**To:** design team
**Subject:** Kick-off: AI vision desktop robotic arm for teaching

Our customer makes robotics teaching kits and sells them through school-supply dealers. They need a desktop arm that sees coloured blocks and picture cubes, picks them up and sorts them into four bins. The set includes the arm, its computer, a screen, an overhead camera on a stand, the bins and a mat. Plan for 1,500 sets a year.

**The arm**
- Five driven axes and a gripper.
- Reach from shoulder to fingertips: at least 300 mm.
- Payload: 450 g, picked up at full reach and carried to a bin. Most lifts are wooden blocks under 50 g.
- It turns at least 100° to each side of straight ahead.
- The course's objects are 30 mm blocks and 40 mm cubes. The open gripper needs at least 10 mm to spare over a cube.

**What it must take**
- The customer's AI computer: a 100 × 80 mm board, 5 V, with four holes at 86 × 58 mm.
- A 7 inch touch display.
- A USB camera in a clamp with a 1/4-20 photo thread. Its height must adjust by at least 120 mm.
- A mains adapter of 12 V and 120 W. One switch must cut power to all drives.

**Where it is used**
- Dry classrooms, on smooth desks that may not be drilled or marked.
- Everything that stands on the desk fits an area of 800 × 650 mm.
- A teacher carries the whole set, so it stays under 4.5 kg.

**Service**
- Dealers do the repairs. They must be able to exchange any drive with hand tools, without soldering.

Processes and suppliers are open.

The designer's answer:

**What 450 g at full reach asks for**

The payload at full reach sets most of this design. I choose 106 mm for the upper arm, 93 mm for the forearm, 56 mm from wrist pitch to the roll horn and about 102 mm for the hand. That gives 357 mm to the fingertips with a 40 mm cube in the grip, and 344 mm with the fingers wide open.

The cube's centre then lies 350 mm from the shoulder, so the payload takes 0.45 × 9.81 × 0.35 = 1.55 N·m. I estimate 95 g for the upper arm, 160 g for the forearm, 75 g for the wrist and 105 g for the gripper. At their levers these add about 0.76 N·m. The shoulder needs 2.3 N·m, the elbow about 1.4 and the wrist about 0.8.

A 35 kg·cm serial bus servo is rated at 2.45 N·m, with 3.4 N·m peak. It covers the shoulder narrowly and the rest easily. I use the same type for base, shoulder, elbow and wrist pitch, so that dealers stock one. Two low servos drive roll and grip.

The alternative is to keep the elbow and wrist motors in the base and drive the joints by belts. That takes two 64 g servos off the arm and saves about 0.064 × 9.81 × (0.106 + 0.199) = 0.19 N·m at the shoulder. It also adds pulleys and tensioning, and makes each repair longer. The servos sit in the joints.

**Holding each joint on both sides**

A link screwed to one horn would load the servo's shaft sideways. Each pitch joint therefore gets a U-shaped fork of 2 mm 5052 sheet, 48 mm inside, with the horn on one cheek and an idler disc on the other. The idler floats 1 mm on its pin, so a fork that is slightly wide or narrow still seats without pushing on the shaft. Countersunk M2 screws in 2.1 mm jig-drilled holes centre the forks and take the torque without play.

Turned 6061 tubes join fork to fork and seat to seat, and carry the bus leads inside.

The horn's cheek brings in all the torque, so the fork's web twists in the 11.5 mm between cheek and tube flange. At the shoulder that is 3 × 2,300 / (30 × 2²) = 58 MPa in shear, against roughly 110 MPa at yield, and 85 MPa at the servo's peak of 3.4 N·m. It holds, but it is springy: it twists by 2,300 × 11.5 / (26,000 × 80) = 0.013 rad. The fingertips lie 315 mm further out, so they sag by about 4 mm from this web alone. The elbow's fork is only 25 mm wide and would reach 3 × 3,400 / (25 × 2²) = 102 MPa at peak, too near yield. Its servo needs only 1.4 N·m, so a lower torque limit must be set before release.

**A base that turns, stays put and passes four leads**

With the turntable on the servo horn alone, 2.3 N·m would bend a splined shaft of 5.4 mm root diameter: 2,300 / (π/32 × 5.4³) = about 150 MPa in brass, and more with its 3 mm screw hole. So a thin 45 × 58 × 7 ball bearing carries the tilting, and the servo below only turns. Dowels centre the hub on the deck and the turntable on the bearing housing. In each pair one dowel stands in a short slot, which takes up error in their spacing.

The hub's 41 mm bore leaves 9 mm all round the 23 mm coupling, and four leads rise there. A slip ring would allow endless turning, which nobody asks for. The leads swing in a curved slot in the deck instead, and software stops the axis at ±120°.

The desk may not be drilled. With the arm out sideways and loaded, about 1.0 N·m is left over after the base's own weight has done its part. Ballast would need 1.0 / (9.81 × 0.062) = 1.6 kg and break the 4.5 kg limit. Four 42 mm suction cups do it. The front pair stands on the mat, so I count on the rear pair, which grips the desk: under 10 N on one cup, or (1.0 + 3.4 − 2.3) / 0.116 = 18 N at the shoulder's peak. Over the cup's 36 mm hollow that takes a vacuum of 0.018 MPa. How long a cup keeps it on a classroom desk has to be tested. The computer shares the base plate, behind the arm, where its 0.3 kg helps against tipping forward.

**Gripping cubes squarely**

Fingers on simple pivots would meet a cube at an angle. Here each finger hangs on a 31.5 mm crank and a pair of guide links of the same length, so the pads stay parallel from 0 to 54 mm. The servo turns one crank, and gear teeth of module 1.25 turn the other. At its rated 1.5 N·m the grip presses a 40 mm cube with 0.75 / (0.0315 × cos 47.5°) = 35 N. Holding 450 g with a friction of 0.5 takes 4.4 N.

**Camera, screen and bins**

The camera hangs on a boom from a two-part aluminium pole. A collar closes a collet on the upper pole, and one wing knob clamps the boom's reach and tilt. Camera, clamp and ball head weigh 172 g. With the boom fully out they tip with 0.172 × 9.81 × (0.308 − 0.075) = 0.39 N·m, and boom and stud add about 0.05. The 150 mm cast iron foot, about 0.85 kg, holds 0.63 N·m by itself. In steel, pole and boom would weigh 0.24 kg more.

The screen weighs 0.46 kg. On feet that end within its own depth, 54 mm back, about 1 N at the top of the glass would tip it. They reach 130 mm back, so that it takes 0.46 × 9.81 × (0.130 − 0.034) / 0.077 = 5.6 N, and I count on 5 N for a firm push. Rubber strips under the feet are meant to keep so light a screen from sliding away, which a dusty desk may prevent.

The display is 10 mm deep behind the bezel. A spacer frame of 10 mm would pinch it or leave it loose, because acrylic varies in thickness. The frame is 12 mm, of extruded sheet that varies by 5%, and soft rubber tape, 3 mm thick when free, fills the gap of 1.4 to 2.6 mm.

The bins stand 307 to 335 mm from the swing axis, within the 350 mm at which the pads can drop a cube. Dovetails link the four, so that a falling lid doesn't topple one.

**Power and leads**

Holding the payload at full reach takes 7.4 A at 12 V: 2.1 for the shoulder, 1.4 for the elbow, 0.8 for the wrist, 1.5 for the grip and 1.6 for the 5 V rail. Lifting while the base swings takes 9.5 A. The controller in the base has a 10 A fuse, a plug for the rocker switch in the shell, five fused bus leads and a 5.15 V, 5 A converter for computer, fan, camera and screen. Their peak is 4.5 A.

**Making 1,500 sets**

Moulds pay for the pieces with shaped walls or high counts: shell, covers, fingers, collar, clamp dishes, bins and lids. They get draft, and the covers need no slides. Except for the milled cranks, flat and folded metal pieces are laser cut, and bent where needed, with torque-carrying holes drilled afterwards in jigs. Round pieces are turned or sawn from tube. The screen's case is laser-cut acrylic in layers, and the camera stand's foot is sand cast.

**Assembly and repair**

The computer and controller go on the plate first. The pedestal of deck, base servo, bearing and turntable is built aside, set on four pillars and wired while the base is open. The shell comes down over it and is screwed on from below. Upper arm, forearm, wrist and gripper follow as units, and the press-on covers come last. For service the shell slides up over the upright arm.

**Check against the brief**

The joint servos hold up the release until their maker confirms that they short their motors without power; the mass first needs the buyer's answer.

- Five driven axes and a gripper: met, with six servos.
- Reach 300 mm: met, 344 mm at the least.
- Payload 450 g at full reach: to be tested. The shoulder has the torque for a slow lift and carry, at 2.3 of 2.45 N·m. Long holds, sag and the roll servo's bearings, from which the gripper hangs, are to be tested.
- Turning 100° each way: met, 120°. On the camera stand's side a stretched arm must draw in first, because the pole stands 346 mm from the swing axis, and at 120° it would touch the screen's edge.
- Spare opening 10 mm: met, 14 mm.
- Camera height 120 mm: met, 146 mm.
- Computer, display and photo thread: met. The standoffs stand at 86 × 58 mm under the 100 × 80 mm board, the screen's window takes the display's 165 × 100 mm glass, and the ball head's 1/4-20 stud fits the camera clamp's thread.
- Adapter 120 W: to be tested. A full lift during the computer's peak takes all 10 A for a moment, even with elbow and wrist only holding, and further USB devices need a powered hub. When those two lift as well it takes more. The 5 V rail draws 2.1 A at its peak, so the controller caps the servos' total current at 10 − 2.1 = 7.9 A, which slows such lifts.
- One switch: met. The servos have no brakes, so the arm sags when it is off. To spare a hand below, the four joint servos are ordered with drivers that short their motors when power goes, and a label beside the switch warns to keep hands from under the arm. Friction aside, the loaded shoulder could still drop at 2.3 / 3.4 of the servo's unloaded 333° a second, which is 225°; how gently it really sinks has to be tested.
- Desk area 800 × 650 mm: met, about 670 × 565 mm as set up, with the boom's rear end. Arm and boom can swing beyond it.
- Desk not drilled or marked: nothing is drilled. That the cups and the black rubber strips leave no stain isn't shown; non-staining grades must be chosen and tried on a desk top.
- Mass 4.5 kg: missed. The pieces add up to about 4.0 kg, and the leads and the mains adapter come on top. At about 0.1 and 0.5 kg they make 4.6 kg, so more than 0.1 kg must still come off, though not off the stand's foot. Where it can come off has to be worked out, and the model doesn't have that saving yet. Or may the adapter be carried separately?
- Exchange of drives: met. Every servo is screwed in and its leads are plugged. The base servo is the slow one, because the shoulder servo and the bearing come off first.

Two more weak spots stay open. Against a push of 5 N at the top the screen's rubber strips need a friction of 0.73, which a dusty desk may not give, and then the screen slides back. Small suction cups must replace the strips, unless a softer rubber proves to reach that friction. The crank gears have little backlash left at some angles: 0.15 − 2 × 0.15 × tan 20° = 0.04 mm with their centres 0.15 mm too close. The first ones must turn freely over their whole travel, or the teeth be cut thinner.

design.py (build123d, millimetres) builds the pieces and their assembly, and ends with product, the parts list, where each made piece names the folder of its shop programs. Its other words: bodies: what moves as one, the first standing still; joins: how the copies of a body hold; joints: a tree, each at 0 in the pose drawn; after: joints that move first; holds_by: the pair that keeps a setting, or hand, or load; flexible: thin and springy; stops: copies that meet at the end of a range; loops: pins that close a linkage; couples: gears, screws, belts and cables; cables: drawn only; order: each copy with the way it comes from, and how far; show: about six seconds of the product at work; beside: lies by the product; yearly: how many are made in a year; spec: the ratings, loads, sizes and flows of such a product; turn: leaves its place by turning; drives: what moves each axis; tools: tool points with their payload. Part 1 of 3:

FILE: design.py
"""Desktop vision arm: five bus-servo axes and a gripper, with computer, screen, camera stand and sorting set."""
from functools import cache
from math import acos, atan, cos, degrees, radians, sin, tan

from build123d import *


# ---------------------------------------------------------------- axes and pose
SHOULDER_X, SHOULDER_Z = -3, 90
UPPER_ARM, FOREARM, PAYLOAD = 106, 93, 0.45
UPPER_RISE, FORE_RISE, WRIST_RISE, ROLL = 51.5, 127.5, 180, 30

# ---------------------------------------------------------------- sheet and screws
SHEET, BEND_R = 2, 2
M2_CLEAR, M25_CLEAR, M3_CLEAR, M4_CLEAR = 2.4, 2.9, 3.4, 4.5
M2_SINK, TAPPING_PILOT = 4.5, 1.7
M2_CLOSE, M2_FITTED = 2.1, 2.05
DOWEL_D, DOWEL_L, DOWEL_PRESS, DOWEL_SLIP = 2, 6, 1.98, 2.02  # ISO 2338 and its two reamed holes
DOWEL_SLOT = (2.6, 2.04)  # of two dowels, one stands in a milled slot that points at the other and takes up their distance

# ---------------------------------------------------------------- servos
SERVO_W, SERVO_NOSE, SERVO_TAIL, SERVO_FACE, SERVO_LEAD_IN = 20.14, 10, 30, 18.5, 0.5
SEAT_PLAY = 0.2  # a side, for coat and brake; the screws draw the cheeks in
SEAT_IN, SEAT_OUT = SERVO_FACE + SEAT_PLAY, SERVO_FACE + SEAT_PLAY + SHEET
NOSE_HOLES = [(-7.5, y) for y in (-7.5, 7.5)]
TAIL_HOLES = [(28, y) for y in (-7.5, 7.5)]
SOCKET_X, SOCKET_Y, SOCKET_DEPTH = 15.5, 4.7, 5
PLUG_W, PLUG_T, PLUG_L = 7.8, 4.4, 6  # three pins at 2.0 pitch
LOW_NOSE, LOW_TAIL, LOW_HORN, ROLL_DEPTH, GRIP_DEPTH = 11.5, 32, 7, 25, 29
LOW_HOLES = [(x, y) for x in (-8, 28.5) for y in (-7, 7)]
BOSS_D, BOSS_HOLE, BOSS_SEAT = 11.8, 12, 11.9  # the case's pilot round its shaft; the seat is reamed
SPLINE_D, SPLINE_ROOT, SPLINE_TEETH = 5.9, 5.4, 25  # 25T servo spline
HORN_D, HORN_T, HORN_L, HORN_HUB, HORN_PCD = 20, 3, 5.2, 9, 14
HORN_FACE, HORN_SEAT, HORN_WEB = 24, 1.8, 0.8
# The idler slides on its pin: over horn and idler the servo measures 47.3 to 48.3. A coated fork (47.7 to 48.1 inside) goes on with
# the idler pushed in, seats on the horn and draws the idler out, so that the shaft takes no end load.
IDLER_PIN, IDLER_T, IDLER_SEAT, IDLER_IN, IDLER_OUT = 5, 2.5, 2.6, 0.7, 0.3
IDLER_L, IDLER_PIN_END = HORN_FACE - SERVO_FACE - IDLER_IN, HORN_FACE - IDLER_SEAT + IDLER_OUT

# ---------------------------------------------------------------- base
PLATE_Z, PLATE_T = 7, 3
PLATE_TOP = PLATE_Z + PLATE_T
PLATE_HALF = [(-62, 16), (-69, 42), (-36, 78), (10, 78), (58, 56), (104, 77), (168, 77), (200, 63)]
CUP_D, CUP_STUD_L = 42, 8
CUPS = [(x, side * y) for x, y in ((-29, 66), (192, 58)) for side in (-1, 1)]
SHELL_W, SHELL_R, SHELL_TOP_W, SHELL_TOP_R, SHELL_WALL, SHELL_DRAFT = 136, 15, 93, 8, 2.2, 1.5
SHELL_Z, SKIRT_Z, SHELL_TOP = 20, 38.5, 72
SHELL_BOSSES = [(x, y) for x in (-36, 36) for y in (-36, 36)]
DRIVER_HOLE = 7  # in plate and board, under each of the shell's screws
ROCKER_X, ROCKER_Z, ROCKER_W, ROCKER_H = -42, 29, 19, 12.7
WARNING_X, WARNING_L, WARNING_W, WARNING_T = 30, 36, 12, 0.2  # the label beside the switch, from the switch's middle
PILLAR_L = 42
PILLARS = [(x, y) for x in (-48, 48) for y in (-24, 24)]
DECK_Z, DECK_L, DECK_W = PLATE_TOP + PILLAR_L, 104, 86
DECK_TOP = DECK_Z + SHEET
BEARING_BORE, BEARING_D, BEARING_W = 45, 58, 7  # 6809
INNER_LAND, OUTER_LAND, HOUSING_D, RETAINER_T, CLAMP_GAP = 48.5, 55, 76, 3, 0.25
HUB_BORE, HUB_FOOT_D, HUB_FOOT, HUB_STEP, HUB_H = 41, 53.5, 5.5, 0.5, 15.2
RING_GROOVE, RING_GROOVE_W, RING_D, RING_T, RING_GAP = 43.8, 1.6, 48.4, 1.5, 3  # snap ring SW 45
BEARING_Z = DECK_TOP + HUB_FOOT
HUB_PCD, HUB_ANGLES, HUB_DOWEL_ANGLES = 48.5, (45, 135, 225, 315), (90, 270)
TABLE_D, TABLE_PCD, TABLE_Z = 80, 68, SHELL_TOP - SHEET
TABLE_DOWEL_PCD, TABLE_DOWEL_ANGLES = 70, (45, 225)
LEAD_SLOT_X, LEAD_SLOT, GROMMET_RIM, GROMMET_LIP, GROMMET_WALL = 17, (14, 7), 0.75, 1, 1.2  # a plug passes before the grommet goes in
BASE_SWING, SWING_SPARE = 120, 5  # the leads hang from the turntable and swing with it in the deck's curved slot
CLIP_AT, CLIP_W, CLIP_L, CLIP_H, CLIP_WALL = (37, 2), 12, 10, 5.4, 1.2  # holds the fixed end of their loop
BASE_HORN_Z = DECK_Z - SERVO_FACE + HORN_FACE
COUPLING_D, COUPLING_L, COUPLING_PILOT, COUPLING_PILOT_L = 23, TABLE_Z - BASE_HORN_Z, 7, 1.8
COUPLING_PCD, COUPLING_SKIRT, COUPLING_WEB, COUPLING_SINK, COUPLING_TAP, PILOT_PLAY = 17, 1.5, 3, 4.5, 5, 0.04
MOUNT_FRONT, MOUNT_REAR = -14, 28.5
MOUNT_HOLES = [(x, y) for x in (-9.5, 23) for y in (-11, 11)]

# ---------------------------------------------------------------- links
FORK_OUT = HORN_FACE + SHEET
SHOULDER_REACH, SHOULDER_R = 42, 15
ELBOW_REACH, CHEEK_R = 33, 12.5
WRIST_REACH, GUSSET_X, GUSSET_DROP, TAB_W = 51, 25, 22.5, 24
SEAT_REACH, SEAT_W = 35, 23
TUBE_D, FLANGE_D, FLANGE_L, TUBE_BORE, TUBE_PCD, TUBE_TAP = 22, 25, 3.5, 9.5, 17.5, 6
FORE_TUBE_D, FORE_FLANGE_D, FORE_FLANGE_L = 21.5, 23.5, 2.5
PILOT_D, PILOT_L, PILOT_HOLE = 11.5, 1.5, 11.8
UPPER_TUBE_L, FORE_TUBE_L = UPPER_ARM - SHOULDER_REACH - ELBOW_REACH, FOREARM - 2 * SEAT_REACH
COVER_WALL, COVER_RIM, COVER_DRAFT, COVER_SHORT = 1.4, 3.3, 3, 1.5
COVER_FILLET = COVER_WALL / 2  # in the corners inside
# Three hollow pegs locate each cover. Their crush ribs hold about 15 N a peg, so that the cover is prised off one peg at a time.
PEG_HOLE, PEG_D, PEG_BORE, PEG_L, RIB_D, RIB_L, RIB_CRUSH = 4, 3.85, 1.8, 1.9, 1, 1.2, 0.04
PEGS = {"shoulder": [(18, 7), (28, -9), (32, 9)], "elbow": [(13.5, 6), (19, -5), (23.5, 6)], "wrist": [(17, 6), (40, 6), (43.5, -13)]}
# the raised field of each near cover: outline, height, run of its bevel
FIELDS = {"shoulder": ([(29, 22), (29.5, -18), (4.5, -5.5), (-11, 22)], 7, 11),
          "elbow": ([(60, 20), (0, 2), (-20, -19), (-20, -40), (60, -40)], 4.5, 2.5),
          "wrist": ([(70, 14), (1, 1.5), (-20, -21), (-20, -40), (70, -40)], 4.5, 2.5)}

# ---------------------------------------------------------------- gripper: x toward the tips, y across, z out of its plane
GEAR_X, GEAR_MODULE, GEAR_TEETH, GEAR_BACKLASH, GEAR_GAPS = 25, 1.25, 20, 0.15, 8
GEAR_Y = GEAR_MODULE * GEAR_TEETH / 2
GUIDE_X, GUIDE_Y = 45, 5
CRANK_L, CRANK_W, LINK_W, EYE_R = 31.5, 9, 3.6, 3.8
CRANK_ANGLE, CRANK_SHUT, CRANK_OPEN = 47.5, 6, 74.5
LINK_Z, END_PLAY = 3.5, 0.2  # the links lie this far above and below the middle plane
FRAME_Z = LINK_Z - LOW_HORN
PIVOT_HOLE, PIVOT_D, PIVOT_BORE, PIVOT_END = 4, 3.95, 2.6, LINK_Z + SHEET + END_PLAY
POST_D, GEAR_HOLE, GEAR_JOURNAL, SLEEVE_KNURL = 7, 5, 4.95, 5
GEAR_POST_D, GEAR_POST_BORE = 8, 3.1
FINGER_HALF, FINGER_HOLE, PAD_X, PAD_L, PAD_H, PAD_T, PAD_SQUEEZE = 3.4, 3.91, 47, 17, 14, 1, 0.1
WRIST_DISC_D, TONGUE_L, TONGUE_T = 22, 12, 4
TONGUE_HOLES = [(8, y) for y in (-6, 6)]
BLOCK, CUBE, CUBE_X, CUBE_SLIP = 30, 40, 95, 3
CRANK_DX, CRANK_DY = CRANK_L * cos(radians(CRANK_ANGLE)), CRANK_L * sin(radians(CRANK_ANGLE))
FINGER_B = (GUIDE_X - GEAR_X, GUIDE_Y - GEAR_Y)  # the guide links' pivot, from the crank's
PAD_Y = CUBE / 2 - PAD_SQUEEZE + PAD_T - GEAR_Y - CRANK_DY

# ---------------------------------------------------------------- boards
PCB_T, PCB_R, PCB_HOLE, STANDOFF_L = 1.6, 2, 2.7, 6
CONTROLLER_AT, CONTROLLER_SIZE = (0, 37), (86, 50)
CONTROLLER_HOLES = [(x, y) for x in (-38, 38) for y in (-21, 21)]
CONTROLLER_WINDOWS = [(x - CONTROLLER_AT[0], y - CONTROLLER_AT[1]) for x, y in SHELL_BOSSES if y > 0]
JACK_X, JACK_NOTCH, NOTCH_LEAN, SWITCH_SOCKET, HOST_SOCKET = 22, (15, 27), 0.5, (-19, 19), (28, -10)
BUS_SOCKETS = [(11 * k, -21) for k in range(-2, 3)]  # base, shoulder, elbow, wrist pitch, hand
PANEL_SIZE, PANEL_POST = (18, 78), 15
PANEL_IN, PANEL_OUT, PANEL_KEY, PANEL_OLED = (1, 27.5), (1, 5), (3, -33), (1, 3)
OLED_L, OLED_W, OLED_PINS_Y = 38, 12, -17.5

# ---------------------------------------------------------------- computer, from the middle of its case
COMPUTER_X, CASE_L, CASE_W, CASE_H, CASE_T, TRAY_T, TRAY_LIP = 152.5, 112, 86, 31, 1, 1.5, 8
CARRIER_L, CARRIER_W, CARRIER_Z = 100, 80, TRAY_T + STANDOFF_L
CARRIER_HOLES = [(x, y) for x in (-43, 43) for y in (-23, 35)]  # Jetson Nano developer kit, 86 x 58
SINK_AT, SINK_L, SINK_W, SINK_TOP = (-1, 8.5), 58, 39, 26  # the kit is 29 high with its pins; the heat sink stands up into the fan's hood
HEADER_AT, HEADER_ROWS, HEADER_PLUG_ROWS, PIN_PITCH, HEADER_BASE, HEADER_PLUG_H = (36.5, 6), 20, 5, 2.54, 2.5, 14
FAN_HEADER, CARD_AT = (-20, 36), (12, 26)
PANEL_X = CARRIER_HOLES[0][0]
PORT_Z = CARRIER_Z + PCB_T
PORTS = {"video": (-24, 18.5, 18.5), "usb 1": (-4.5, 14.5, 15.5), "usb 2": (12.5, 14.5, 15.5), "network": (30, 16, 13.5),
         "micro": (44.5, 8, 3)}  # x, width, height
PORT_FRONT, MOUTH, MOUTH_WALL, MOUTH_DEPTH = 0.5 + CASE_T - CASE_W / 2, (1.2, 6.6), 0.8, 10
PORT_PLUGS = {"video": (20, 10), "usb 1": (15.5, 8), "usb 2": (15.5, 8)}  # width and height of the angled plugs' bodies
PORT_PLUG_L, PORT_PLUG_GAP = 10, 2
DC_X, DC_Z = -42, 15.5
CASE_SCREW_X, CASE_SCREW_Z = (-39, 43), 5.2
VENT_D, VENT_PITCH = 2, 3.5
VENTS = [(x + i * VENT_PITCH, y + k * VENT_PITCH) for x, y, columns, rows in ((33, -4, 2, 6), (38.5, -36.5, 4, 3)) for i in range(columns) for k in range(rows)]
HOOD_AT, HOOD_W, HOOD_H, HOOD_FLANGE = (-0.5, 9), 51, 21, 8
HOOD_HOLES = [(x, y) for x in (-20, 20) for y in (-30.5, 30.5)]
FAN_W, FAN_T, FAN_PITCH = 40, 15, 32
ANTENNA_Y, ANTENNA_Z, ANTENNA_OUT, ANTENNA_L, SMA_D = 18, 22, 30, 86, 6.35

# ---------------------------------------------------------------- screen
SCREEN_AT, SCREEN_LEAN = (212, 190.5, 14), 22
SCREEN_L, SCREEN_H, GLASS_L, GLASS_H = 177, 126, 165, 100
BEZEL_T, SPACER_FRAME_T, FOOT_T = 3, 12, 5
SCREEN_T = 2 * BEZEL_T + SPACER_FRAME_T
FOAM_X, FOAM_W, FOAM_L, FOAM_T = 76, 8, 100, 2  # soft tape behind the display, drawn squeezed from 3; it takes up the acrylic's thickness
DISPLAY_BACK = BEZEL_T - SCREEN_T + FOAM_T
SCREEN_HOLES = [(x, y) for x in (-78.5, 78.5) for y in (-57.5, 57.5)]
SCREEN_FOOT_X, FOOT_HEEL, FOOT_TAB, FOOT_STRIP_T = 84, 130, (30, 50), 1
SCREEN_SOCKETS = (0, -36)

# ---------------------------------------------------------------- camera stand
STAND_AT, STAND_D, STAND_RIM, STAND_H, STAND_WALL = (-229, 259), 150, 9, 16, 5.5
POLE_D, POLE_WALL, POLE_FROM, POLE_TO, POLE_THREAD = 20, 2, 5.7, 212, 14  # M20 x 1 at both ends
FOOT_PILOT, FOOT_TAP, DOG_D, DOG_L = 12, 8.5, 18, 1.8  # the pole's dog point seats on the drill's cone
SLIDE_D, SLIDE_WALL, SLIDE_FROM, SLIDE_TO = 14, 1, 150, 348
COLLAR_D, COLLAR_Z, COLLAR_L, COLLET_CONE = 28, 158, 71, 12
HEAD_D, HEAD_Z, HEAD_L, HEAD_FLAT, BOLT_Z = 24, 336, 45, 9, 354
FRICTION_D, FRICTION_T, FRICTION_SQUEEZE = 24, 2, 0.2  # rubber, drawn squeezed: it holds about 5 N m with 1 N m on the knob
M6_WASHER = (6.4, 12, 1.6)
DISH_D, DISH_T, DISH_WALL, DISH_GAP, HEEL_W = 62, 11.5, 2.5, 1, 16
BOOM_D, BOOM_WALL, BOOM_LIFT, BOOM_FRONT, BOOM_REAR, BOOM_YAW, BOOM_TILT = 16, 1, 17.5, 208, 112, -3.2, 3.6
DISH_X = HEAD_FLAT + FRICTION_T - FRICTION_SQUEEZE
BOOM_X = DISH_X + DISH_T + DISH_GAP
STUD_PLUG, STUD_FLANGE, STUD_L, PHOTO_THREAD, PHOTO_PITCH = 12, 2, 8, 6.35, 1.27  # 1/4-20
BALL_D, BALL_OUT, CLAMP_DROP = 17, 36, 26
CAMERA_W, CAMERA_L, CAMERA_H, CLAMP_T, CLAMP_SOCKET = 56, 62, 21, 11, -7

# ---------------------------------------------------------------- sorting set
MAT_AT, MAT_L, MAT_W, MAT_T, MAT_TURN = (-121.5, 80), 469, 520, 0.3, -2.5
BIN_W, BIN_FOOT, BIN_NECK, BIN_H, BIN_SKIRT, BIN_LIP, BIN_WALL = 82, 56, 74.5, 102, 6, 3, 1.4
BIN_FIRST, BIN_PITCH, BIN_TURN = (-309, -103), 84, -2
HINGE_X, HINGE_Z, HINGE_PIN, HINGE_PIN_L, HINGE_HOLE, KNUCKLE_HOLE = -52, 107, 2, 20, 1.9, 2.3
LUGS_Y, LUG_T, LID_H, LID_OPEN, CROWN_W, CROWN_H = (8, 26), 2, 10, 270, 64, 2.5
LINK_X, LINK_HALF, LINK_LUG, LINK_OUT, LINK_SLOPE, LINK_PLAY = -2, 15, 3.5, 1.8, 0.7, 0.2  # the dovetail that links each bin to the next
RED_BLOCKS = [(-70, -114, 0), (-193.5, -143, -1)]
GREEN_BLOCKS = [(-11, -114, -3), (-224.5, -128, -1)]
BLUE_BLOCKS = [(46, -114.5, 0), (-193.5, -112.5, -1)]
CUBES = [(-158, -150, 0), (-157.5, -109.5, 0), (-203, 7.5, -3)]


# ================================================================ helpers
def circle_points(pcd, angles):
    return [(pcd / 2 * cos(radians(a)), pcd / 2 * sin(radians(a))) for a in angles]


HORN_HOLES = circle_points(HORN_PCD, (45, 135, 225, 315))
TUBE_HOLES = circle_points(TUBE_PCD, (45, 135, 225, 315))
HUB_HOLES = circle_points(HUB_PCD, HUB_ANGLES)
HUB_DOWELS = circle_points(HUB_PCD, HUB_DOWEL_ANGLES)
TABLE_HOLES = circle_points(TABLE_PCD, (0, 90, 180, 270))
TABLE_DOWELS = circle_points(TABLE_DOWEL_PCD, TABLE_DOWEL_ANGLES)
COUPLING_HOLES = circle_points(COUPLING_PCD, (0, 90, 180, 270))
FAN_HOLES = [(x * FAN_PITCH / 2, y * FAN_PITCH / 2) for x in (-1, 1) for y in (-1, 1)]
UP = (Align.CENTER, Align.CENTER, Align.MIN)
CUT = Mode.SUBTRACT


def pierce(points, d):
    """Round holes in the open sketch."""
    with Locations(*points):
        Circle(d / 2, mode=CUT)


def rods(points, d, z0, z1, plane=Plane.XY, mode=Mode.ADD, taper=0):
    """Round bosses or holes in the open part, from z0 to z1 over a plane."""
    with BuildSketch(plane.offset(z0), mode=Mode.PRIVATE) as section:
        with Locations(*points):
            Circle(d / 2)
    extrude(section.sketch, amount=z1 - z0, taper=taper, mode=mode)


def sunk(points, plane):
    """Close, countersunk M2 holes in the open part, through the sheet that lies under a plane."""
    with Locations(*[plane.location * Pos(x, y) for x, y in points]):
        CounterSinkHole(M2_CLOSE / 2, M2_SINK / 2, depth=SHEET + 1, counter_sink_angle=90)


def cheek_faces(points, half):
    """Points (x, z) on the outside of both cheeks of a U, each set with its plane."""
    return [(points, SIDE.offset(half)), ([(-x, z) for x, z in points], Plane((0, half, 0), x_dir=(-1, 0, 0), z_dir=(0, 1, 0)))]


def web_face(reach):
    """The inside of a U's web."""
    return Plane((reach - SHEET, 0, 0), x_dir=(0, 1, 0), z_dir=(-1, 0, 0))


def block(x0, x1, y0, y1, z0, z1, mode=Mode.ADD):
    with Locations((x0, y0, z0)):
        Box(x1 - x0, y1 - y0, z1 - z0, align=Align.MIN, mode=mode)


def outline(points, plane=Plane.XY, radius=0):
    with BuildSketch(plane, mode=Mode.PRIVATE) as section:
        with BuildLine():
            Polyline(*points, close=True)
        make_face()
        if radius:
            fillet(section.vertices(), radius)
    return section.sketch


def rounded(length, width, radius, z, x=0, y=0):
    with BuildSketch(Plane.XY.offset(z), mode=Mode.PRIVATE) as section:
        with Locations((x, y)):
            RectangleRounded(length, width, radius)
    return section.sketch


def hexagon(flats, z):
    with BuildSketch(Plane.XY.offset(z), mode=Mode.PRIVATE) as section:
        RegularPolygon(flats / 2, 6, major_radius=False)
    return section.sketch


def turned(profile, mode=Mode.ADD):
    """A profile of (radius, z) turned about z in the open part."""
    revolve(outline(profile, Plane.XZ), Axis.Z, mode=mode)


def revolved(profile):
    with BuildPart() as part:
        turned(profile)
    return part.part


def channel(floor, inner, tip, plane, t=SHEET, r=BEND_R):
    """The section of a bent U: the floor's outside at x = floor, its legs 2 x inner apart and reaching to x = tip."""
    way = 1 if tip > floor else -1
    with BuildSketch(plane, mode=Mode.PRIVATE) as section:
        for start, half, radius, mode in ((floor, inner + t, r + t, Mode.ADD), (floor + way * t, inner, r, CUT)):
            with Locations((start + way * 100, 0)):
                RectangleRounded(200, 2 * half, radius, mode=mode)
        with Locations((tip + way * 150, 0)):
            Rectangle(300, 300, mode=CUT)
    return section.sketch


def spline(z, play=0):
    radii = [SPLINE_D / 2 + play, SPLINE_ROOT / 2 + play] * SPLINE_TEETH
    return outline([circle_points(2 * r, [k * 180 / SPLINE_TEETH])[0] for k, r in enumerate(radii)], Plane.XY.offset(z))


SIDE = Plane.XZ  # x along the link, y up; its normal points to the viewer
END = Plane.YZ
UPRIGHT = Plane((0, 0, 0), x_dir=(0, 0, 1), z_dir=(1, 0, 0))  # for a channel that opens up or down


# ================================================================ standard parts
def shank(d, length):
    return [(0, -length), (0.38 * d, -length), (d / 2, 0.12 * d - length)]


@cache
def make_pan_screw(d, length):
    head, high = {2: (4, 1.6), 2.2: (4.2, 1.8), 2.5: (5, 2.1), 2.9: (5.5, 2.4), 3: (5.6, 2.4)}[d]
    with BuildPart() as part:
        turned([*shank(d, length), (d / 2, 0), (head / 2, 0), (head / 2, 0.45 * high), (0.42 * head, 0.8 * high), (0.3 * head, high), (0, high)])
        for a, b in ((0.26 * head, 0.06 * head), (0.06 * head, 0.26 * head)):
            block(-a, a, -b, b, 0.4 * high, high, CUT)
    return part.part


@cache
def make_button_screw(d, length):
    head, high, key = {2.5: (4.7, 1.4, 1.5), 3: (5.7, 1.65, 2)}[d]
    with BuildPart() as part:
        turned([*shank(d, length), (d / 2, 0), (head / 2, 0), (head / 2, 0.15 * high), (0.42 * head, 0.55 * high), (0.23 * head, high), (0, high)])
        extrude(hexagon(key, 0.3 * high), amount=high, mode=CUT)
    return part.part


@cache
def make_flush_screw(length):
    with BuildPart() as part:
        turned([*shank(2, length), (1, 1 - M2_SINK / 2), (M2_SINK / 2, 0), (0, 0)])
        extrude(hexagon(1.3, -0.8), amount=1, mode=CUT)
    return part.part


def make_set_screw(d, length):
    with BuildPart() as part:
        turned([*shank(d, length), (d / 2, 0), (0, 0)])
        extrude(hexagon(d / 2, -0.39 * length), amount=length, mode=CUT)
    return part.part


def make_hex_bolt(length):
    with BuildPart() as part:
        turned([*shank(6, length), (3, 0), (0, 0)])
        extrude(hexagon(10, 0), amount=4)
    return part.part


@cache
def make_nut(d, flats, high, collar=0):
    with BuildPart() as part:
        extrude(hexagon(flats, 0), amount=high)
        if collar:
            turned([(0, high), (0.47 * flats, high), (0.4 * flats, collar), (0, collar)])
        rods([(0, 0)], d, 0, high + collar, mode=CUT)
    return part.part


def make_dome_nut():
    with BuildPart() as part:
        extrude(hexagon(7, 0), amount=3.2)
        rods([(0, 0)], 6.6, 3.2, 8)
        fillet(part.edges().sort_by(Axis.Z)[-1], 3.2)
        rods([(0, 0)], 4, 0, 4.8, mode=CUT)
    return part.part


def make_ring(bore, d, high):
    return revolved([(bore / 2, 0), (d / 2, 0), (d / 2, high), (bore / 2, high)])


def make_pin(d, length):
    return revolved([(0, 0), (0.4 * d, 0), (d / 2, 0.1 * d), (d / 2, length - 0.1 * d), (0.4 * d, length), (0, length)])


def make_clinch_stud():
    """Self-clinching flush-head stud FH-M3-15: pressed in from below, its ribbed head of 4.6 sinks into the sheet and holds about 600 N
    and 1 N m. The head makes its own seat, so it is drawn at the shank's size"""
    return revolved([(0, 0), (1.5, 0), (1.5, 14.6), (1.15, 15), (0, 15)])


def make_snap_ring():
    with BuildPart() as part:
        add(make_ring(RING_GROOVE, RING_D, RING_T))
        block(-RING_D, 0, -RING_GAP / 2, RING_GAP / 2, 0, RING_T, CUT)
    return part.part


def make_cable_clip():
    """Self-adhesive; the leads run along y."""
    with BuildPart() as part:
        block(-CLIP_W / 2, CLIP_W / 2, -CLIP_L / 2, CLIP_L / 2, 0, CLIP_H)
        block(CLIP_WALL - CLIP_W / 2, CLIP_W / 2 - CLIP_WALL, -CLIP_L / 2, CLIP_L / 2, CLIP_WALL, CLIP_H - CLIP_WALL, CUT)
        block(-CLIP_W / 2, 0, -CLIP_L / 2, CLIP_L / 2, CLIP_WALL, 2 * CLIP_WALL, CUT)
    return part.part


def make_standoff(d, flats, length, stud=0):
    with BuildPart() as part:
        extrude(hexagon(flats, 0), amount=length)
        rods([(0, 0)], d, max(length - 9, 1), length, mode=CUT)
        rods([(0, 0)], d, *((-stud, 0) if stud else (0, 9)), mode=Mode.ADD if stud else CUT)
    return part.part


def make_rocker():
    with BuildPart() as part:
        block(-ROCKER_W / 2, ROCKER_W / 2, -ROCKER_H / 2, ROCKER_H / 2, -11, 0)
        block(-10.5, 10.5, -7.5, 7.5, 0, 2)
        extrude(outline([(-8.3, 2), (8.3, 2), (7.5, 5), (0, 3.1), (-8.3, 3)], SIDE), amount=5, both=True)
        for x in (-3.5, 3.5):
            block(x - 0.4, x + 0.4, -2.4, 2.4, -17.1, -11)
    return part.part


def make_warning_label():
    """Self-adhesive; its print is left out."""
    with BuildPart() as part:
        block(-WARNING_L / 2, WARNING_L / 2, -WARNING_W / 2, WARNING_W / 2, 0, WARNING_T)
    return part.part


def make_grommet():
    """z = 0 is the sheet's upper face; the slit that lets it on over the leads is left out."""
    low = -SHEET - GROMMET_LIP
    with BuildPart() as part:
        for grow, z0, z1, mode in ((GROMMET_RIM, low, -SHEET, Mode.ADD), (0, -SHEET, 0, Mode.ADD), (GROMMET_RIM, 0, GROMMET_LIP, Mode.ADD),
                                   (-GROMMET_WALL, low, GROMMET_LIP, CUT)):
            with BuildSketch(Plane.XY.offset(z0)):
                SlotOverall(*(size + 2 * grow for size in LEAD_SLOT), rotation=90)
            extrude(amount=z1 - z0, mode=mode)
    return part.part


def make_suction_cup():
    with BuildPart() as part:
        turned([(CUP_D / 2, 0), (CUP_D / 2, 0.8), (15, 3), (8, 4.8), (7, PLATE_Z), (0, PLATE_Z), (0, 1.6), (10, 1.4), (CUP_D / 2 - 3, 0)])
        rods([(0, 0)], 9, 3.5, 5.5, mode=CUT)
        rods([(0, 0)], 4, 5.5, PLATE_Z, mode=CUT)
    return part.part


def make_cup_stud():
    return revolved([(0, 3.5), (4.5, 3.5), (4.5, 5.5), (2, 5.5), (2, PLATE_Z + CUP_STUD_L), (0, PLATE_Z + CUP_STUD_L)])


# ================================================================ servos: the shaft is z, the tail lies toward +x
BIG_SOCKETS = [Pos(SOCKET_X, y, -SERVO_FACE) * Rot(180, 0, 0) for y in (-SOCKET_Y, SOCKET_Y)] + [Pos(SERVO_TAIL, 0, 8) * Rot(0, 90, 0)]
ROLL_SOCKETS = [Pos(x, 0, -ROLL_DEPTH) * Rot(180, 0, 0) for x in (-5, 2)]
GRIP_SOCKETS = [Pos(-LOW_NOSE, 0, -8) * Rot(0, -90, 0), Pos(LOW_TAIL, 0, -7) * Rot(0, 90, 0)]


@cache
def make_plug(grip=0.02):
    """Keyed by a rib; it stands 1 out of its socket."""
    with BuildPart() as part:
        block(-PLUG_T / 2 - grip, PLUG_T / 2 + grip, -PLUG_W / 2 - grip, PLUG_W / 2 + grip, -SOCKET_DEPTH, PLUG_L - SOCKET_DEPTH)
        block(PLUG_T / 2, PLUG_T / 2 + 0.6, -1.5, 1.5, -SOCKET_DEPTH, PLUG_L - SOCKET_DEPTH)
    return part.part


def servo_case(nose, tail, z0, z1, seams, sockets):
    """Two or three shells with their seams, and the sockets of the bus."""
    x, length = (tail - nose) / 2, nose + tail
    with BuildPart() as part:
        extrude(rounded(length, SERVO_W, 2, z0, x), amount=z1 - z0)
        chamfer(part.edges().group_by(Axis.Z)[0] + part.edges().group_by(Axis.Z)[-1], SERVO_LEAD_IN)
        for z in seams:
            block(-nose - 1, tail + 1, -SERVO_W, SERVO_W, z - 0.2, z + 0.2, CUT)
            extrude(rounded(length - 0.6, SERVO_W - 0.6, 1.7, z - 0.2, x), amount=0.4)
        with Locations(*sockets):
            add(make_plug(0), mode=CUT)
    return part.part


def make_big_servo():
    with BuildPart() as part:
        add(servo_case(SERVO_NOSE, SERVO_TAIL, -SERVO_FACE, SERVO_FACE, (-11, 3), BIG_SOCKETS))
        rods([(0, 0)], SPLINE_D + 0.1, SERVO_FACE - 8, SERVO_FACE, mode=CUT)
        rods([(0, 0)], IDLER_PIN, -SERVO_FACE, -IDLER_PIN_END)
        rods([(0, 0)], 3, -IDLER_PIN_END, -SERVO_FACE + 3, mode=CUT)
        for side in (-1, 1):
            rods(NOSE_HOLES + TAIL_HOLES, 2, side * SERVO_FACE, side * (SERVO_FACE - 5), mode=CUT)
        block(20, 25.5, -6, 6, -SERVO_FACE, -SERVO_FACE + 0.3, CUT)  # the label's recess
    return part.part


def make_low_servo(depth, sockets):
    with BuildPart() as part:
        add(servo_case(LOW_NOSE, LOW_TAIL, -depth, 0, (-11.5,), sockets))
        rods([(0, 0)], BOSS_D, 0, 1.5)
        rods([(0, 0)], SPLINE_D + 0.1, -6.5, 1.5, mode=CUT)
        rods(LOW_HOLES, 2, 0, -5, mode=CUT)
    return part.part


SHAFT_END, SHAFT_L = -HORN_SEAT - HORN_WEB, 10.8


def make_servo_shaft():
    """z = 0 is the horn's face."""
    with BuildPart() as part:
        rods([(0, 0)], SPLINE_D, SHAFT_END - SHAFT_L, -HORN_L)
        extrude(spline(-HORN_L), amount=SHAFT_END + HORN_L)
        rods([(0, 0)], 3, SHAFT_END, SHAFT_END - 6, mode=CUT)
    return part.part


def horn_disc(bore, t=HORN_T, length=HORN_L, seat=HORN_SEAT):
    with BuildPart() as part:
        turned([(bore / 2, -length), (HORN_HUB / 2, -length), (HORN_HUB / 2, -t), (HORN_D / 2, -t), (HORN_D / 2, -0.5), (HORN_D / 2 - 0.5, 0),
                (3.1, 0), (3.1, -seat), (bore / 2, -seat)])
        rods(HORN_HOLES, 2, 0, -t, mode=CUT)
    return part.part


def make_horn():
    with BuildPart() as part:
        add(horn_disc(3.2))
        extrude(spline(-HORN_L), amount=SHAFT_END + HORN_L, mode=CUT)
    return part.part


def make_idler():
    return horn_disc(IDLER_PIN + 0.08, IDLER_T, IDLER_L, IDLER_SEAT)


# ================================================================ base
CONTROLLER_POSTS = [(CONTROLLER_AT[0] + x, CONTROLLER_AT[1] + y) for x, y in CONTROLLER_HOLES]
CARRIER_POSTS = [(COMPUTER_X + x, y) for x, y in CARRIER_HOLES]


def make_base_plate():
    with BuildPart() as part:
        with BuildSketch():
            add(outline([*((x, -y) for x, y in PLATE_HALF), *PLATE_HALF[::-1]], radius=8))
            pierce(CUPS, M4_CLEAR)
            pierce(PILLARS, M3_CLEAR)
            pierce(SHELL_BOSSES, DRIVER_HOLE)
            pierce(CONTROLLER_POSTS + CARRIER_POSTS, 2.5)
            pierce([(x, side * y) for x, y in ((86, 29), (80, 24)) for side in (-1, 1)], M3_CLEAR)
            with Locations((92, 0)):
                SlotOverall(34, 4, rotation=90, mode=CUT)
            with Locations((82, 0)):
                SlotOverall(12, 4, rotation=90, mode=CUT)
        extrude(amount=PLATE_T)
    return part.part


SKIRT_TOP_W = SHELL_W - 2 * (SKIRT_Z - SHELL_Z) * tan(radians(SHELL_DRAFT))
ROCKER = Pos(ROCKER_X, SHELL_W / 2, SHELL_Z) * Rot(SHELL_DRAFT - 90, 0, 0) * Pos(0, SHELL_Z - ROCKER_Z, 0)


@cache
def shell_body(wall=0):
    """The shell's outside, or with a wall its room."""
    slope = atan((SKIRT_TOP_W - SHELL_TOP_W) / 2 / (SHELL_TOP - SKIRT_Z))
    top = SHELL_TOP_W - 2 * wall * (1 / cos(slope) - tan(slope))
    with BuildPart() as part:
        loft([rounded(SHELL_W - 2 * wall, SHELL_W - 2 * wall, SHELL_R - wall, SHELL_Z),
              rounded(SKIRT_TOP_W - 2 * wall, SKIRT_TOP_W - 2 * wall, SHELL_R - wall - 0.5, SKIRT_Z - wall * tan(slope / 2)),
              rounded(top, top, SHELL_TOP_R - wall * 0.6, SHELL_TOP - wall)], ruled=True)
        levels = part.edges().filter_by(lambda e: abs(e.start_point().Z - e.end_point().Z) < 1e-3).group_by(Axis.Z)
        fillet(levels[1] + levels[2], 3 - wall)
    return part.part


@cache
def rocker_window():
    """Formed by a slide, so it widens outward."""
    with BuildPart() as part:
        with BuildSketch(Plane(ROCKER).offset(-SHELL_WALL - 1)):
            Rectangle(ROCKER_W - 0.12, ROCKER_H - 0.12)
        extrude(amount=50, taper=-2)
    return part.part


def jack_notch(y):
    """The outline of the notch for the XT30 power plug; its sides lean 4 degrees"""
    x, half, top = CONTROLLER_AT[0] + JACK_X, JACK_NOTCH[0] / 2, JACK_NOTCH[1]
    return outline([(x - half, SHELL_Z), (x + half, SHELL_Z), (x + half - NOTCH_LEAN, top), (x - half + NOTCH_LEAN, top)], SIDE.offset(-y))


def make_base_shell():
    with BuildPart() as part:
        add(shell_body())
        add(shell_body(SHELL_WALL), mode=CUT)
        rods([(0, 0)], TABLE_D + 2.2, SHELL_TOP - SHELL_WALL, SHELL_TOP + 1, mode=CUT, taper=2)
        rods(SHELL_BOSSES, 6.1, SHELL_TOP - SHELL_WALL, DECK_TOP, taper=0.6)
        rods(SHELL_BOSSES, 2.3, DECK_TOP, SHELL_TOP - SHELL_WALL + 0.4, mode=CUT, taper=0.5)
        extrude(jack_notch(SHELL_W / 2), amount=5, mode=CUT)
        add(rocker_window(), mode=CUT)
    return part.part


DECK_SERVO_HOLES = [(-x, y) for x, y in NOSE_HOLES + TAIL_HOLES]


def lead_slot(grow=0):
    """The oval for the leads, in the open sketch."""
    with Locations((LEAD_SLOT_X, 0)):
        SlotOverall(*(size + 2 * grow for size in LEAD_SLOT), rotation=90, mode=CUT)


def dowel_seats(pcd, angles, slotted):
    """A round hole for each of two opposite dowels, in the open sketch; the first is drawn out into a radial slot."""
    pierce(circle_points(pcd, angles), DOWEL_SLIP)
    if slotted:
        with PolarLocations(pcd / 2, 1, angles[0]):
            SlotOverall(*DOWEL_SLOT, mode=CUT)


def make_deck(slotted=True):
    """The servo's countersinks and the hub's dowel holes are drilled in one jig, which puts shaft and bearing on one axis."""
    swing = BASE_SWING + SWING_SPARE
    with BuildPart() as part:
        with BuildSketch():
            RectangleRounded(DECK_L, DECK_W, 8)
            pierce([(0, 0)], BOSS_HOLE)
            pierce(PILLARS + SHELL_BOSSES, M3_CLEAR)
            pierce(HUB_HOLES, M25_CLEAR)
            dowel_seats(HUB_PCD, HUB_DOWEL_ANGLES, slotted)
            with BuildLine(mode=Mode.PRIVATE):
                path = CenterArc((0, 0), LEAD_SLOT_X, -swing, 2 * swing)
            SlotArc(path, LEAD_SLOT[1], mode=CUT)
        extrude(amount=SHEET)
        sunk(DECK_SERVO_HOLES, Plane.XY.offset(SHEET))
    return part.part


def make_bearing_retainer():
    with BuildPart() as part:
        with BuildSketch():
            Circle(HOUSING_D / 2 + 1)
            pierce([(0, 0)], OUTER_LAND)
            pierce(TABLE_HOLES, 3)
        extrude(amount=RETAINER_T)
    return part.part


HUB_SEAT, HUB_GROOVE_Z = BEARING_BORE + 0.01, HUB_FOOT + BEARING_W  # k5
HOUSING_H = TABLE_Z - BEARING_Z


def make_bearing_hub():
    """It stands on the deck on two dowels, and holds the inner ring between its shoulder and a snap ring; the leads swing in its bore."""
    bore, seat, groove, foot = HUB_BORE / 2, HUB_SEAT / 2, RING_GROOVE / 2, HUB_FOOT - HUB_STEP
    with BuildPart() as part:
        turned([(bore, 0), (HUB_FOOT_D / 2, 0), (HUB_FOOT_D / 2, foot), (INNER_LAND / 2, foot), (INNER_LAND / 2, HUB_FOOT), (seat, HUB_FOOT),
                (seat, HUB_GROOVE_Z), (groove, HUB_GROOVE_Z), (groove, HUB_GROOVE_Z + RING_GROOVE_W), (seat, HUB_GROOVE_Z + RING_GROOVE_W),
                (seat, HUB_H - 0.4), (seat - 0.4, HUB_H), (bore + 0.5, HUB_H), (bore, HUB_H - 0.5)])
        rods(HUB_HOLES, 2.5, 0, HUB_FOOT, mode=CUT)
        rods(HUB_DOWELS, DOWEL_PRESS, 0, HUB_FOOT, mode=CUT)
    return part.part


def make_bearing_housing():
    """z = 0 is the bearing's underside; two dowels centre the turntable on it."""
    with BuildPart() as part:
        turned([(BEARING_D / 2 + 0.5, CLAMP_GAP), (HOUSING_D / 2, CLAMP_GAP), (HOUSING_D / 2, HOUSING_H), (OUTER_LAND / 2, HOUSING_H),
                (OUTER_LAND / 2, BEARING_W), (BEARING_D / 2, BEARING_W), (BEARING_D / 2, CLAMP_GAP + 0.5)])
        rods(TABLE_HOLES, M3_CLEAR, 0, HOUSING_H, mode=CUT)
        rods(TABLE_DOWELS, DOWEL_PRESS, 0, HOUSING_H, mode=CUT)
    return part.part


def make_bearing_ring(inner, outer):
    with BuildPart() as part:
        add(make_ring(inner, outer, BEARING_W))
        chamfer(part.edges().filter_by(GeomType.CIRCLE), 0.3)
    return part.part


COUPLING_SOCKET, COUPLING_SPIGOT = HORN_D + PILOT_PLAY, COUPLING_PILOT - PILOT_PLAY


def make_coupling():
    """Its socket centres on the horn, to which it is screwed first, in the open; its spigot enters the turntable."""
    r, socket, spigot, top = COUPLING_D / 2, COUPLING_SOCKET / 2, COUPLING_SPIGOT / 2, COUPLING_L + COUPLING_PILOT_L
    with BuildPart() as part:
        turned([(0, 0), (socket, 0), (socket, 0.3 - COUPLING_SKIRT), (socket + 0.3, -COUPLING_SKIRT), (r, -COUPLING_SKIRT), (r, COUPLING_L),
                (spigot, COUPLING_L), (spigot, top - 0.4), (spigot - 0.4, top), (0, top)])
        rods(HORN_HOLES, M2_FITTED, 0, COUPLING_WEB, mode=CUT)
        rods(HORN_HOLES, COUPLING_SINK, COUPLING_WEB, COUPLING_L, mode=CUT)
        rods(COUPLING_HOLES, 2, COUPLING_L, COUPLING_L - COUPLING_TAP, mode=CUT)
        rods(COUPLING_HOLES, 1.6, COUPLING_L - COUPLING_TAP, COUPLING_L - COUPLING_TAP - 1.5, mode=CUT)
    return part.part


def make_turntable(slotted=True):
    with BuildPart() as part:
        with BuildSketch():
            Circle(TABLE_D / 2)
            pierce([(0, 0)], COUPLING_PILOT)
            pierce(COUPLING_HOLES, M2_CLOSE)
            pierce(TABLE_HOLES, M3_CLEAR)
            dowel_seats(TABLE_DOWEL_PCD, TABLE_DOWEL_ANGLES, slotted)
            pierce([(-x, y) for x, y in TABLE_DOWELS], M2_CLEAR)
            pierce(MOUNT_HOLES, 2)
            lead_slot(GROMMET_RIM + 0.5)
        extrude(amount=SHEET)
    return part.part


MOUNT_AXIS = SHOULDER_Z - SHELL_TOP
MOUNT_NOSE, MOUNT_TAIL = ([(SHOULDER_X + x, MOUNT_AXIS + z) for x, z in holes] for holes in (NOSE_HOLES, TAIL_HOLES))


def make_shoulder_mount():
    """The servo drops in from above: each cheek is notched for its shaft and sockets."""
    top, gap_from, gap_to = MOUNT_AXIS + 11, SHOULDER_X - HORN_HUB / 2 - 0.3, SHOULDER_X + SOCKET_X + 4
    with BuildPart() as part:
        extrude(channel(0, SEAT_IN, top, UPRIGHT.offset(MOUNT_FRONT)), amount=MOUNT_REAR - MOUNT_FRONT)
        extrude(outline([(MOUNT_FRONT, -9), (MOUNT_REAR, -9), (MOUNT_REAR, top), (gap_to, top), (gap_to, 8.5), (gap_from, 8.5), (gap_from, top),
                         (MOUNT_FRONT, top)], SIDE, 2),
                amount=30, both=True, mode=Mode.INTERSECT)
        with BuildSketch():
            with Locations(*MOUNT_HOLES):
                Circle(M2_CLEAR / 2)
            with Locations((LEAD_SLOT_X, 0)):
                SlotOverall(*LEAD_SLOT, rotation=90)
        extrude(amount=SHEET, mode=CUT)
        sunk(COUPLING_HOLES, Plane.XY.offset(SHEET))
        for points, plane in cheek_faces(MOUNT_NOSE + MOUNT_TAIL, SEAT_OUT):
            sunk(points, plane)
    return part.part


# ================================================================ links: the joint's axis is y, a fork's web lies toward +x
def cheek(joint, reach, plane, inset=0):
    """The outline that a fork's cheek and its cover share."""
    r = (SHOULDER_R if joint == "shoulder" else CHEEK_R) - inset
    drop = [(GUSSET_X, -r), (WRIST_REACH - SHEET - BEND_R - 1, inset - GUSSET_DROP),
            (reach - inset, inset - GUSSET_DROP)] if joint == "wrist" else [(reach - inset, -r)]
    with BuildSketch(plane, mode=Mode.PRIVATE) as section:
        with BuildLine():
            Polyline((0, -r), *drop, (reach - inset, r), (0, r))
            ThreePointArc((0, r), (-r, 0), (0, -r))
        make_face()
    return section.sketch


REACH = {"shoulder": SHOULDER_REACH, "elbow": ELBOW_REACH, "wrist": WRIST_REACH}
WEB_SERVO_HOLES = [(y, -x) for x, y in LOW_HOLES]
WEB_LEAD_HOLE = (-15, 2)


def make_fork(joint):
    reach = REACH[joint]
    with BuildPart() as part:
        extrude(channel(reach, HORN_FACE, -20, Plane.XY), amount=40, both=True)
        extrude(cheek(joint, reach + 1, SIDE), amount=30, both=True, mode=Mode.INTERSECT)
        for points, plane in cheek_faces(HORN_HOLES, FORK_OUT):
            sunk(points, plane)
        rods([(0, 0)], 6.5, -30, 30, SIDE, CUT)
        rods(PEGS[joint], PEG_HOLE, -30, 30, SIDE, CUT)
        if joint == "wrist":
            with BuildSketch(END.offset(reach - SHEET)):
                with Locations((0, -GUSSET_DROP)):
                    RectangleRounded(TAB_W, 2 * (LOW_TAIL + 1 - GUSSET_DROP), 3)
            extrude(amount=SHEET)
            rods([(0, 0)], BOSS_HOLE, reach - SHEET, reach, END, CUT)
            rods(WEB_SERVO_HOLES, M2_CLEAR, reach - SHEET, reach, END, CUT)
            with BuildSketch(END.offset(reach - SHEET)):
                with Locations(WEB_LEAD_HOLE):
                    SlotOverall(*LEAD_SLOT, rotation=90)
            extrude(amount=SHEET, mode=CUT)
        else:
            rods([(0, 0)], PILOT_HOLE, reach - SHEET, reach, END, CUT)
            sunk(TUBE_HOLES, web_face(reach))
    return part.part


def make_servo_seat():
    """Holds a forearm servo by its tail; the leads pass between tail and floor."""
    tip, half = TAIL_HOLES[0][0] - 3.2, SEAT_W / 2
    with BuildPart() as part:
        extrude(channel(SEAT_REACH, SEAT_IN, tip, Plane.XY), amount=half, both=True)
        extrude(outline([(50, -half), (50, half), (tip, half), (tip, 5), (tip + 3, 3), (tip + 3, -3), (tip, -5), (tip, -half)], SIDE, 2),
                amount=30, both=True, mode=Mode.INTERSECT)
        for points, plane in cheek_faces(TAIL_HOLES, SEAT_OUT):
            sunk(points, plane)
        rods([(0, 0)], PILOT_HOLE, SEAT_REACH - SHEET, SEAT_REACH, END, CUT)
        sunk(TUBE_HOLES, web_face(SEAT_REACH))
    return part.part


def make_tube(length, d, flange_d, flange_l):
    """A flanged spacer with a pilot at each end; the bus runs through it."""
    bore, pilot = TUBE_BORE / 2, PILOT_D / 2
    end = [(bore, -PILOT_L), (pilot - 0.3, -PILOT_L), (pilot, 0.3 - PILOT_L), (pilot, 0), (flange_d / 2 - 0.3, 0), (flange_d / 2, 0.3),
           (flange_d / 2, flange_l), (d / 2, flange_l)]
    with BuildPart() as part:
        turned(end + [(r, length - z) for r, z in end[::-1]])
        for z, way in ((0, 1), (length, -1)):
            rods(TUBE_HOLES, 2, z, z + way * TUBE_TAP, mode=CUT)
            rods(TUBE_HOLES, 1.6, z + way * TUBE_TAP, z + way * (TUBE_TAP + 1.5), mode=CUT)
    return part.part


def make_upper_tube():
    return make_tube(UPPER_TUBE_L, TUBE_D, FLANGE_D, FLANGE_L)


def make_forearm_tube():
    return make_tube(FORE_TUBE_L, FORE_TUBE_D, FORE_FLANGE_D, FORE_FLANGE_L)

@cache
def cover_body(joint, wall=0):
    """A near cover's outside, or with a wall its room: a low tray with a bevelled, raised field."""
    field, high, run = FIELDS[joint]
    with BuildPart() as part:
        with BuildSketch(Plane.XY.offset(COVER_RIM - wall), mode=Mode.PRIVATE) as foot:
            add(outline(field))
            offset(amount=run, kind=Kind.INTERSECTION)
        extrude(foot.sketch, amount=high - COVER_RIM, dir=(0, 0, 1), taper=degrees(atan(run / (high - COVER_RIM))))
        block(-80, 90, -80, 80, 0, COVER_RIM - wall)
        extrude(cheek(joint, REACH[joint] - COVER_SHORT, Plane.XY, wall), amount=high + 1, dir=(0, 0, 1), taper=COVER_DRAFT, mode=Mode.INTERSECT)
    return part.part


@cache
def cover_room(joint):
    """The hollow of a near cover, rounded wherever two walls meet."""
    with BuildPart() as part:
        add(cover_body(joint, COVER_WALL))
        fillet(part.edges() - part.faces().sort_by(Axis.Z)[0].edges(), COVER_FILLET)
    return part.part


@cache
def make_peg():
    """z = 0 is the cheek's face; the ribs run out toward the tip, which leads the peg in."""
    r, rib, high = PEG_D / 2, RIB_D / 2, 8
    with BuildPart() as part:
        with PolarLocations(PEG_HOLE / 2 + RIB_CRUSH - rib, 3, 90):
            add(revolved([(0, 0.3 - PEG_L), (rib - 0.25, 0.3 - PEG_L), (rib, -RIB_L), (rib, 0), (rib + 0.1, high), (0, high)]))
        turned([(0, -PEG_L), (r - 0.3, -PEG_L), (r, 0.3 - PEG_L), (r + 0.02, 0), (r + 0.12, high), (0, high)])
        rods([(0, 0)], PEG_BORE, -PEG_L, high, mode=CUT, taper=0.5)
    return part.part


@cache
def make_cover(joint, far=False):
    with BuildPart() as part:
        with Locations(*PEGS[joint]):
            add(make_peg())
        add(cover_body(joint) + Pos(0, 0, -PEG_L) * Box(200, 200, PEG_L, align=UP, mode=Mode.PRIVATE), mode=Mode.INTERSECT)
        add(cover_body(joint) - cover_room(joint))
        if far:
            mirror(about=Plane.XZ, mode=Mode.REPLACE)
    return part.part


# ================================================================ gripper
TONGUE_Z = FRAME_Z + SHEET


def make_gripper_mount():
    with BuildPart() as part:
        rods([(0, 0)], WRIST_DISC_D, 0, TONGUE_L, END)
        block(SHEET, TONGUE_L, -15, 15, TONGUE_Z + TONGUE_T, 15, CUT)
        block(SHEET, TONGUE_L, -15, 15, -15, TONGUE_Z, CUT)
        rods(HORN_HOLES, M2_FITTED, 0, SHEET, END, CUT)
        rods(TONGUE_HOLES, M3_CLEAR, -5, 5, mode=CUT)
    return part.part


FRAME_SERVO_HOLES = [(GEAR_X - y, x - GEAR_Y) for x, y in LOW_HOLES]
GUIDE_POSTS = [(GUIDE_X, side * GUIDE_Y) for side in (-1, 1)]


def make_gripper_frame():
    with BuildPart() as part:
        with BuildSketch():
            add(outline([(4, -11.5), (8.5, -11.5), (14.5, -20), (14.5, -35), (35.5, -35), (35.5, -20), (50, -9), (50, 9), (35.5, 21), (15, 21), (8.5, 11.5),
                         (4, 11.5)], radius=2))
            pierce([(GEAR_X, -GEAR_Y)], BOSS_SEAT)
            pierce([(GEAR_X, GEAR_Y)], 3)
            pierce(FRAME_SERVO_HOLES, M2_CLEAR)
            pierce(TONGUE_HOLES, M3_CLEAR)
            pierce(GUIDE_POSTS, PIVOT_BORE)
            pierce([(15, 0)], 5)
        extrude(amount=SHEET)
    return part.part


GEAR_TIP, GEAR_ROOT = GEAR_Y + GEAR_MODULE, GEAR_Y - 1.25 * GEAR_MODULE
GAP_R = 0.55  # the round root that a 1 mm cutter leaves


def gap_angles(driven):
    """Where a crank's tooth gaps lie, from its arm; on the line of centres a gap of one meets a tooth of the other."""
    pitch = 360 / GEAR_TEETH
    first = 90 + CRANK_ANGLE - (3 if driven else 3.5) * pitch
    return [(1 if driven else -1) * (first + k * pitch) for k in range(GEAR_GAPS)]


def gap_points():
    """Half of a tooth gap about +x: the root's centre, then three points of the involute."""
    base = GEAR_Y * cos(radians(20))
    involute = lambda r: degrees(tan(acos(base / r)) - acos(base / r))
    half = lambda r: 90 / GEAR_TEETH + degrees(GEAR_BACKLASH / 4 / GEAR_Y) + involute(r) - involute(GEAR_Y)
    return [(GEAR_ROOT + GAP_R, 0), *(circle_points(2 * r, [half(r)])[0] for r in (base + 0.02, GEAR_Y + 0.2, GEAR_TIP + 0.3))]


@cache
def tooth_gap():
    (root, _), *flank = gap_points()
    with BuildSketch(mode=Mode.PRIVATE) as section:
        with BuildLine():
            ThreePointArc((root, -GAP_R), (root - GAP_R, 0), (root, GAP_R))
            for side in (-1, 1):
                Line((root, side * GAP_R), (flank[0][0], side * flank[0][1]))
                ThreePointArc(*[(x, side * y) for x, y in flank])
            Line(flank[2], (flank[2][0], -flank[2][1]))
        make_face()
    return section.sketch


CRANK_HORN_HOLES = circle_points(HORN_PCD, [a + CRANK_ANGLE for a in (45, 135, 225, 315)])


def make_crank(driven, teeth=True):
    """Fitted screws, the servo's seat, stud and journal hold the gears' centres to 0.15; the backlash bears 0.21."""
    with BuildPart() as part:
        with BuildSketch():
            Circle(GEAR_TIP)
            SlotCenterPoint((CRANK_L / 2, 0), (CRANK_L, 0), CRANK_W)
            pierce([(CRANK_L, 0)], PIVOT_HOLE)
            pierce([(0, 0)], 6.5 if driven else GEAR_HOLE)
            pierce(*((CRANK_HORN_HOLES, M2_FITTED) if driven else (circle_points(HORN_PCD + 2, (10, 190)), M2_CLEAR)))
            for angle in gap_angles(driven) if teeth else ():
                add(tooth_gap(), rotation=angle, mode=CUT)
        extrude(amount=SHEET)
    return part.part


def make_guide_link():
    with BuildPart() as part:
        with BuildSketch():
            SlotCenterPoint((CRANK_L / 2, 0), (CRANK_L, 0), LINK_W)
            with Locations((0, 0), (CRANK_L, 0)):
                Circle(EYE_R)
                Circle(PIVOT_HOLE / 2, mode=CUT)
        extrude(amount=SHEET)
    return part.part


def make_finger():
    """Parted at its middle plane; x toward the tip, y outward, from the crank's pivot."""
    eyes, (bx, by) = [(0, 0), FINGER_B], FINGER_B
    with BuildPart() as part:
        extrude(outline([(0, -2.1), (bx, by - 2.2), (PAD_X - 9, PAD_Y + 2), (PAD_X + 5, PAD_Y + 1), (PAD_X + 5, PAD_Y + 3.2), (PAD_X - 9, PAD_Y + 5.6),
                         (bx, by + 2.2), (0, 2.1)]),
                amount=FINGER_HALF - 0.2, dir=(0, 0, 1), taper=1)
        rods(eyes, 2 * EYE_R, 0, FINGER_HALF, taper=1)
        with BuildSketch(SIDE.offset(-PAD_Y)):
            with Locations((PAD_X, 0)):
                Ellipse(PAD_L / 2, PAD_H / 2)
        extrude(amount=-2.8)
        split(bisect_by=Plane.XY)
        rods(eyes, FINGER_HOLE, 0, FINGER_HALF, mode=CUT)
        mirror(about=Plane.XY)
    return part.part


def make_finger_pad():
    with BuildPart() as part:
        with BuildSketch():
            Ellipse(PAD_L / 2 - 0.5, PAD_H / 2 - 0.5)
        extrude(amount=PAD_T)
    return part.part


def bush(outside, bore):
    """A bored, turned piece from its outside profile, with a lead-in at the top."""
    *lower, (r, top) = outside
    return revolved([(bore / 2, lower[0][1]), *lower, (r, top - 0.2), (r - 0.2, top), (bore / 2, top)])


def make_pivot_sleeve():
    """Its middle is knurled, and bites into the finger."""
    return bush([(PIVOT_D / 2, -PIVOT_END), (PIVOT_D / 2, PIVOT_END)], PIVOT_BORE)


def make_guide_post():
    """The pivot's screw clamps the frame between this post and the link bush."""
    return bush([(POST_D / 2, TONGUE_Z), (POST_D / 2, FINGER_HALF), (PIVOT_D / 2, FINGER_HALF), (PIVOT_D / 2, PIVOT_END)], PIVOT_BORE)


def make_link_bush():
    return bush([(PIVOT_D / 2, LINK_Z), (PIVOT_D / 2, PIVOT_END)], PIVOT_BORE)


def make_gear_post():
    return bush([(GEAR_POST_D / 2, TONGUE_Z), (GEAR_POST_D / 2, FINGER_HALF), (GEAR_JOURNAL / 2, FINGER_HALF), (GEAR_JOURNAL / 2, PIVOT_END)], GEAR_POST_BORE)


# ================================================================ boards and computer
def bare_board(size, holes, windows=()):
    with BuildPart() as part:
        with BuildSketch():
            RectangleRounded(*size, PCB_R)
            pierce(holes, PCB_HOLE)
            if windows:
                pierce(windows, DRIVER_HOLE)
        extrude(amount=PCB_T)
    return part.part


PANEL_HOLES = [(0, y) for _, y in CARRIER_HOLES[:2]]


def make_controller_board():
    return bare_board(CONTROLLER_SIZE, CONTROLLER_HOLES, CONTROLLER_WINDOWS)


def make_panel_board():
    return bare_board(PANEL_SIZE, PANEL_HOLES)
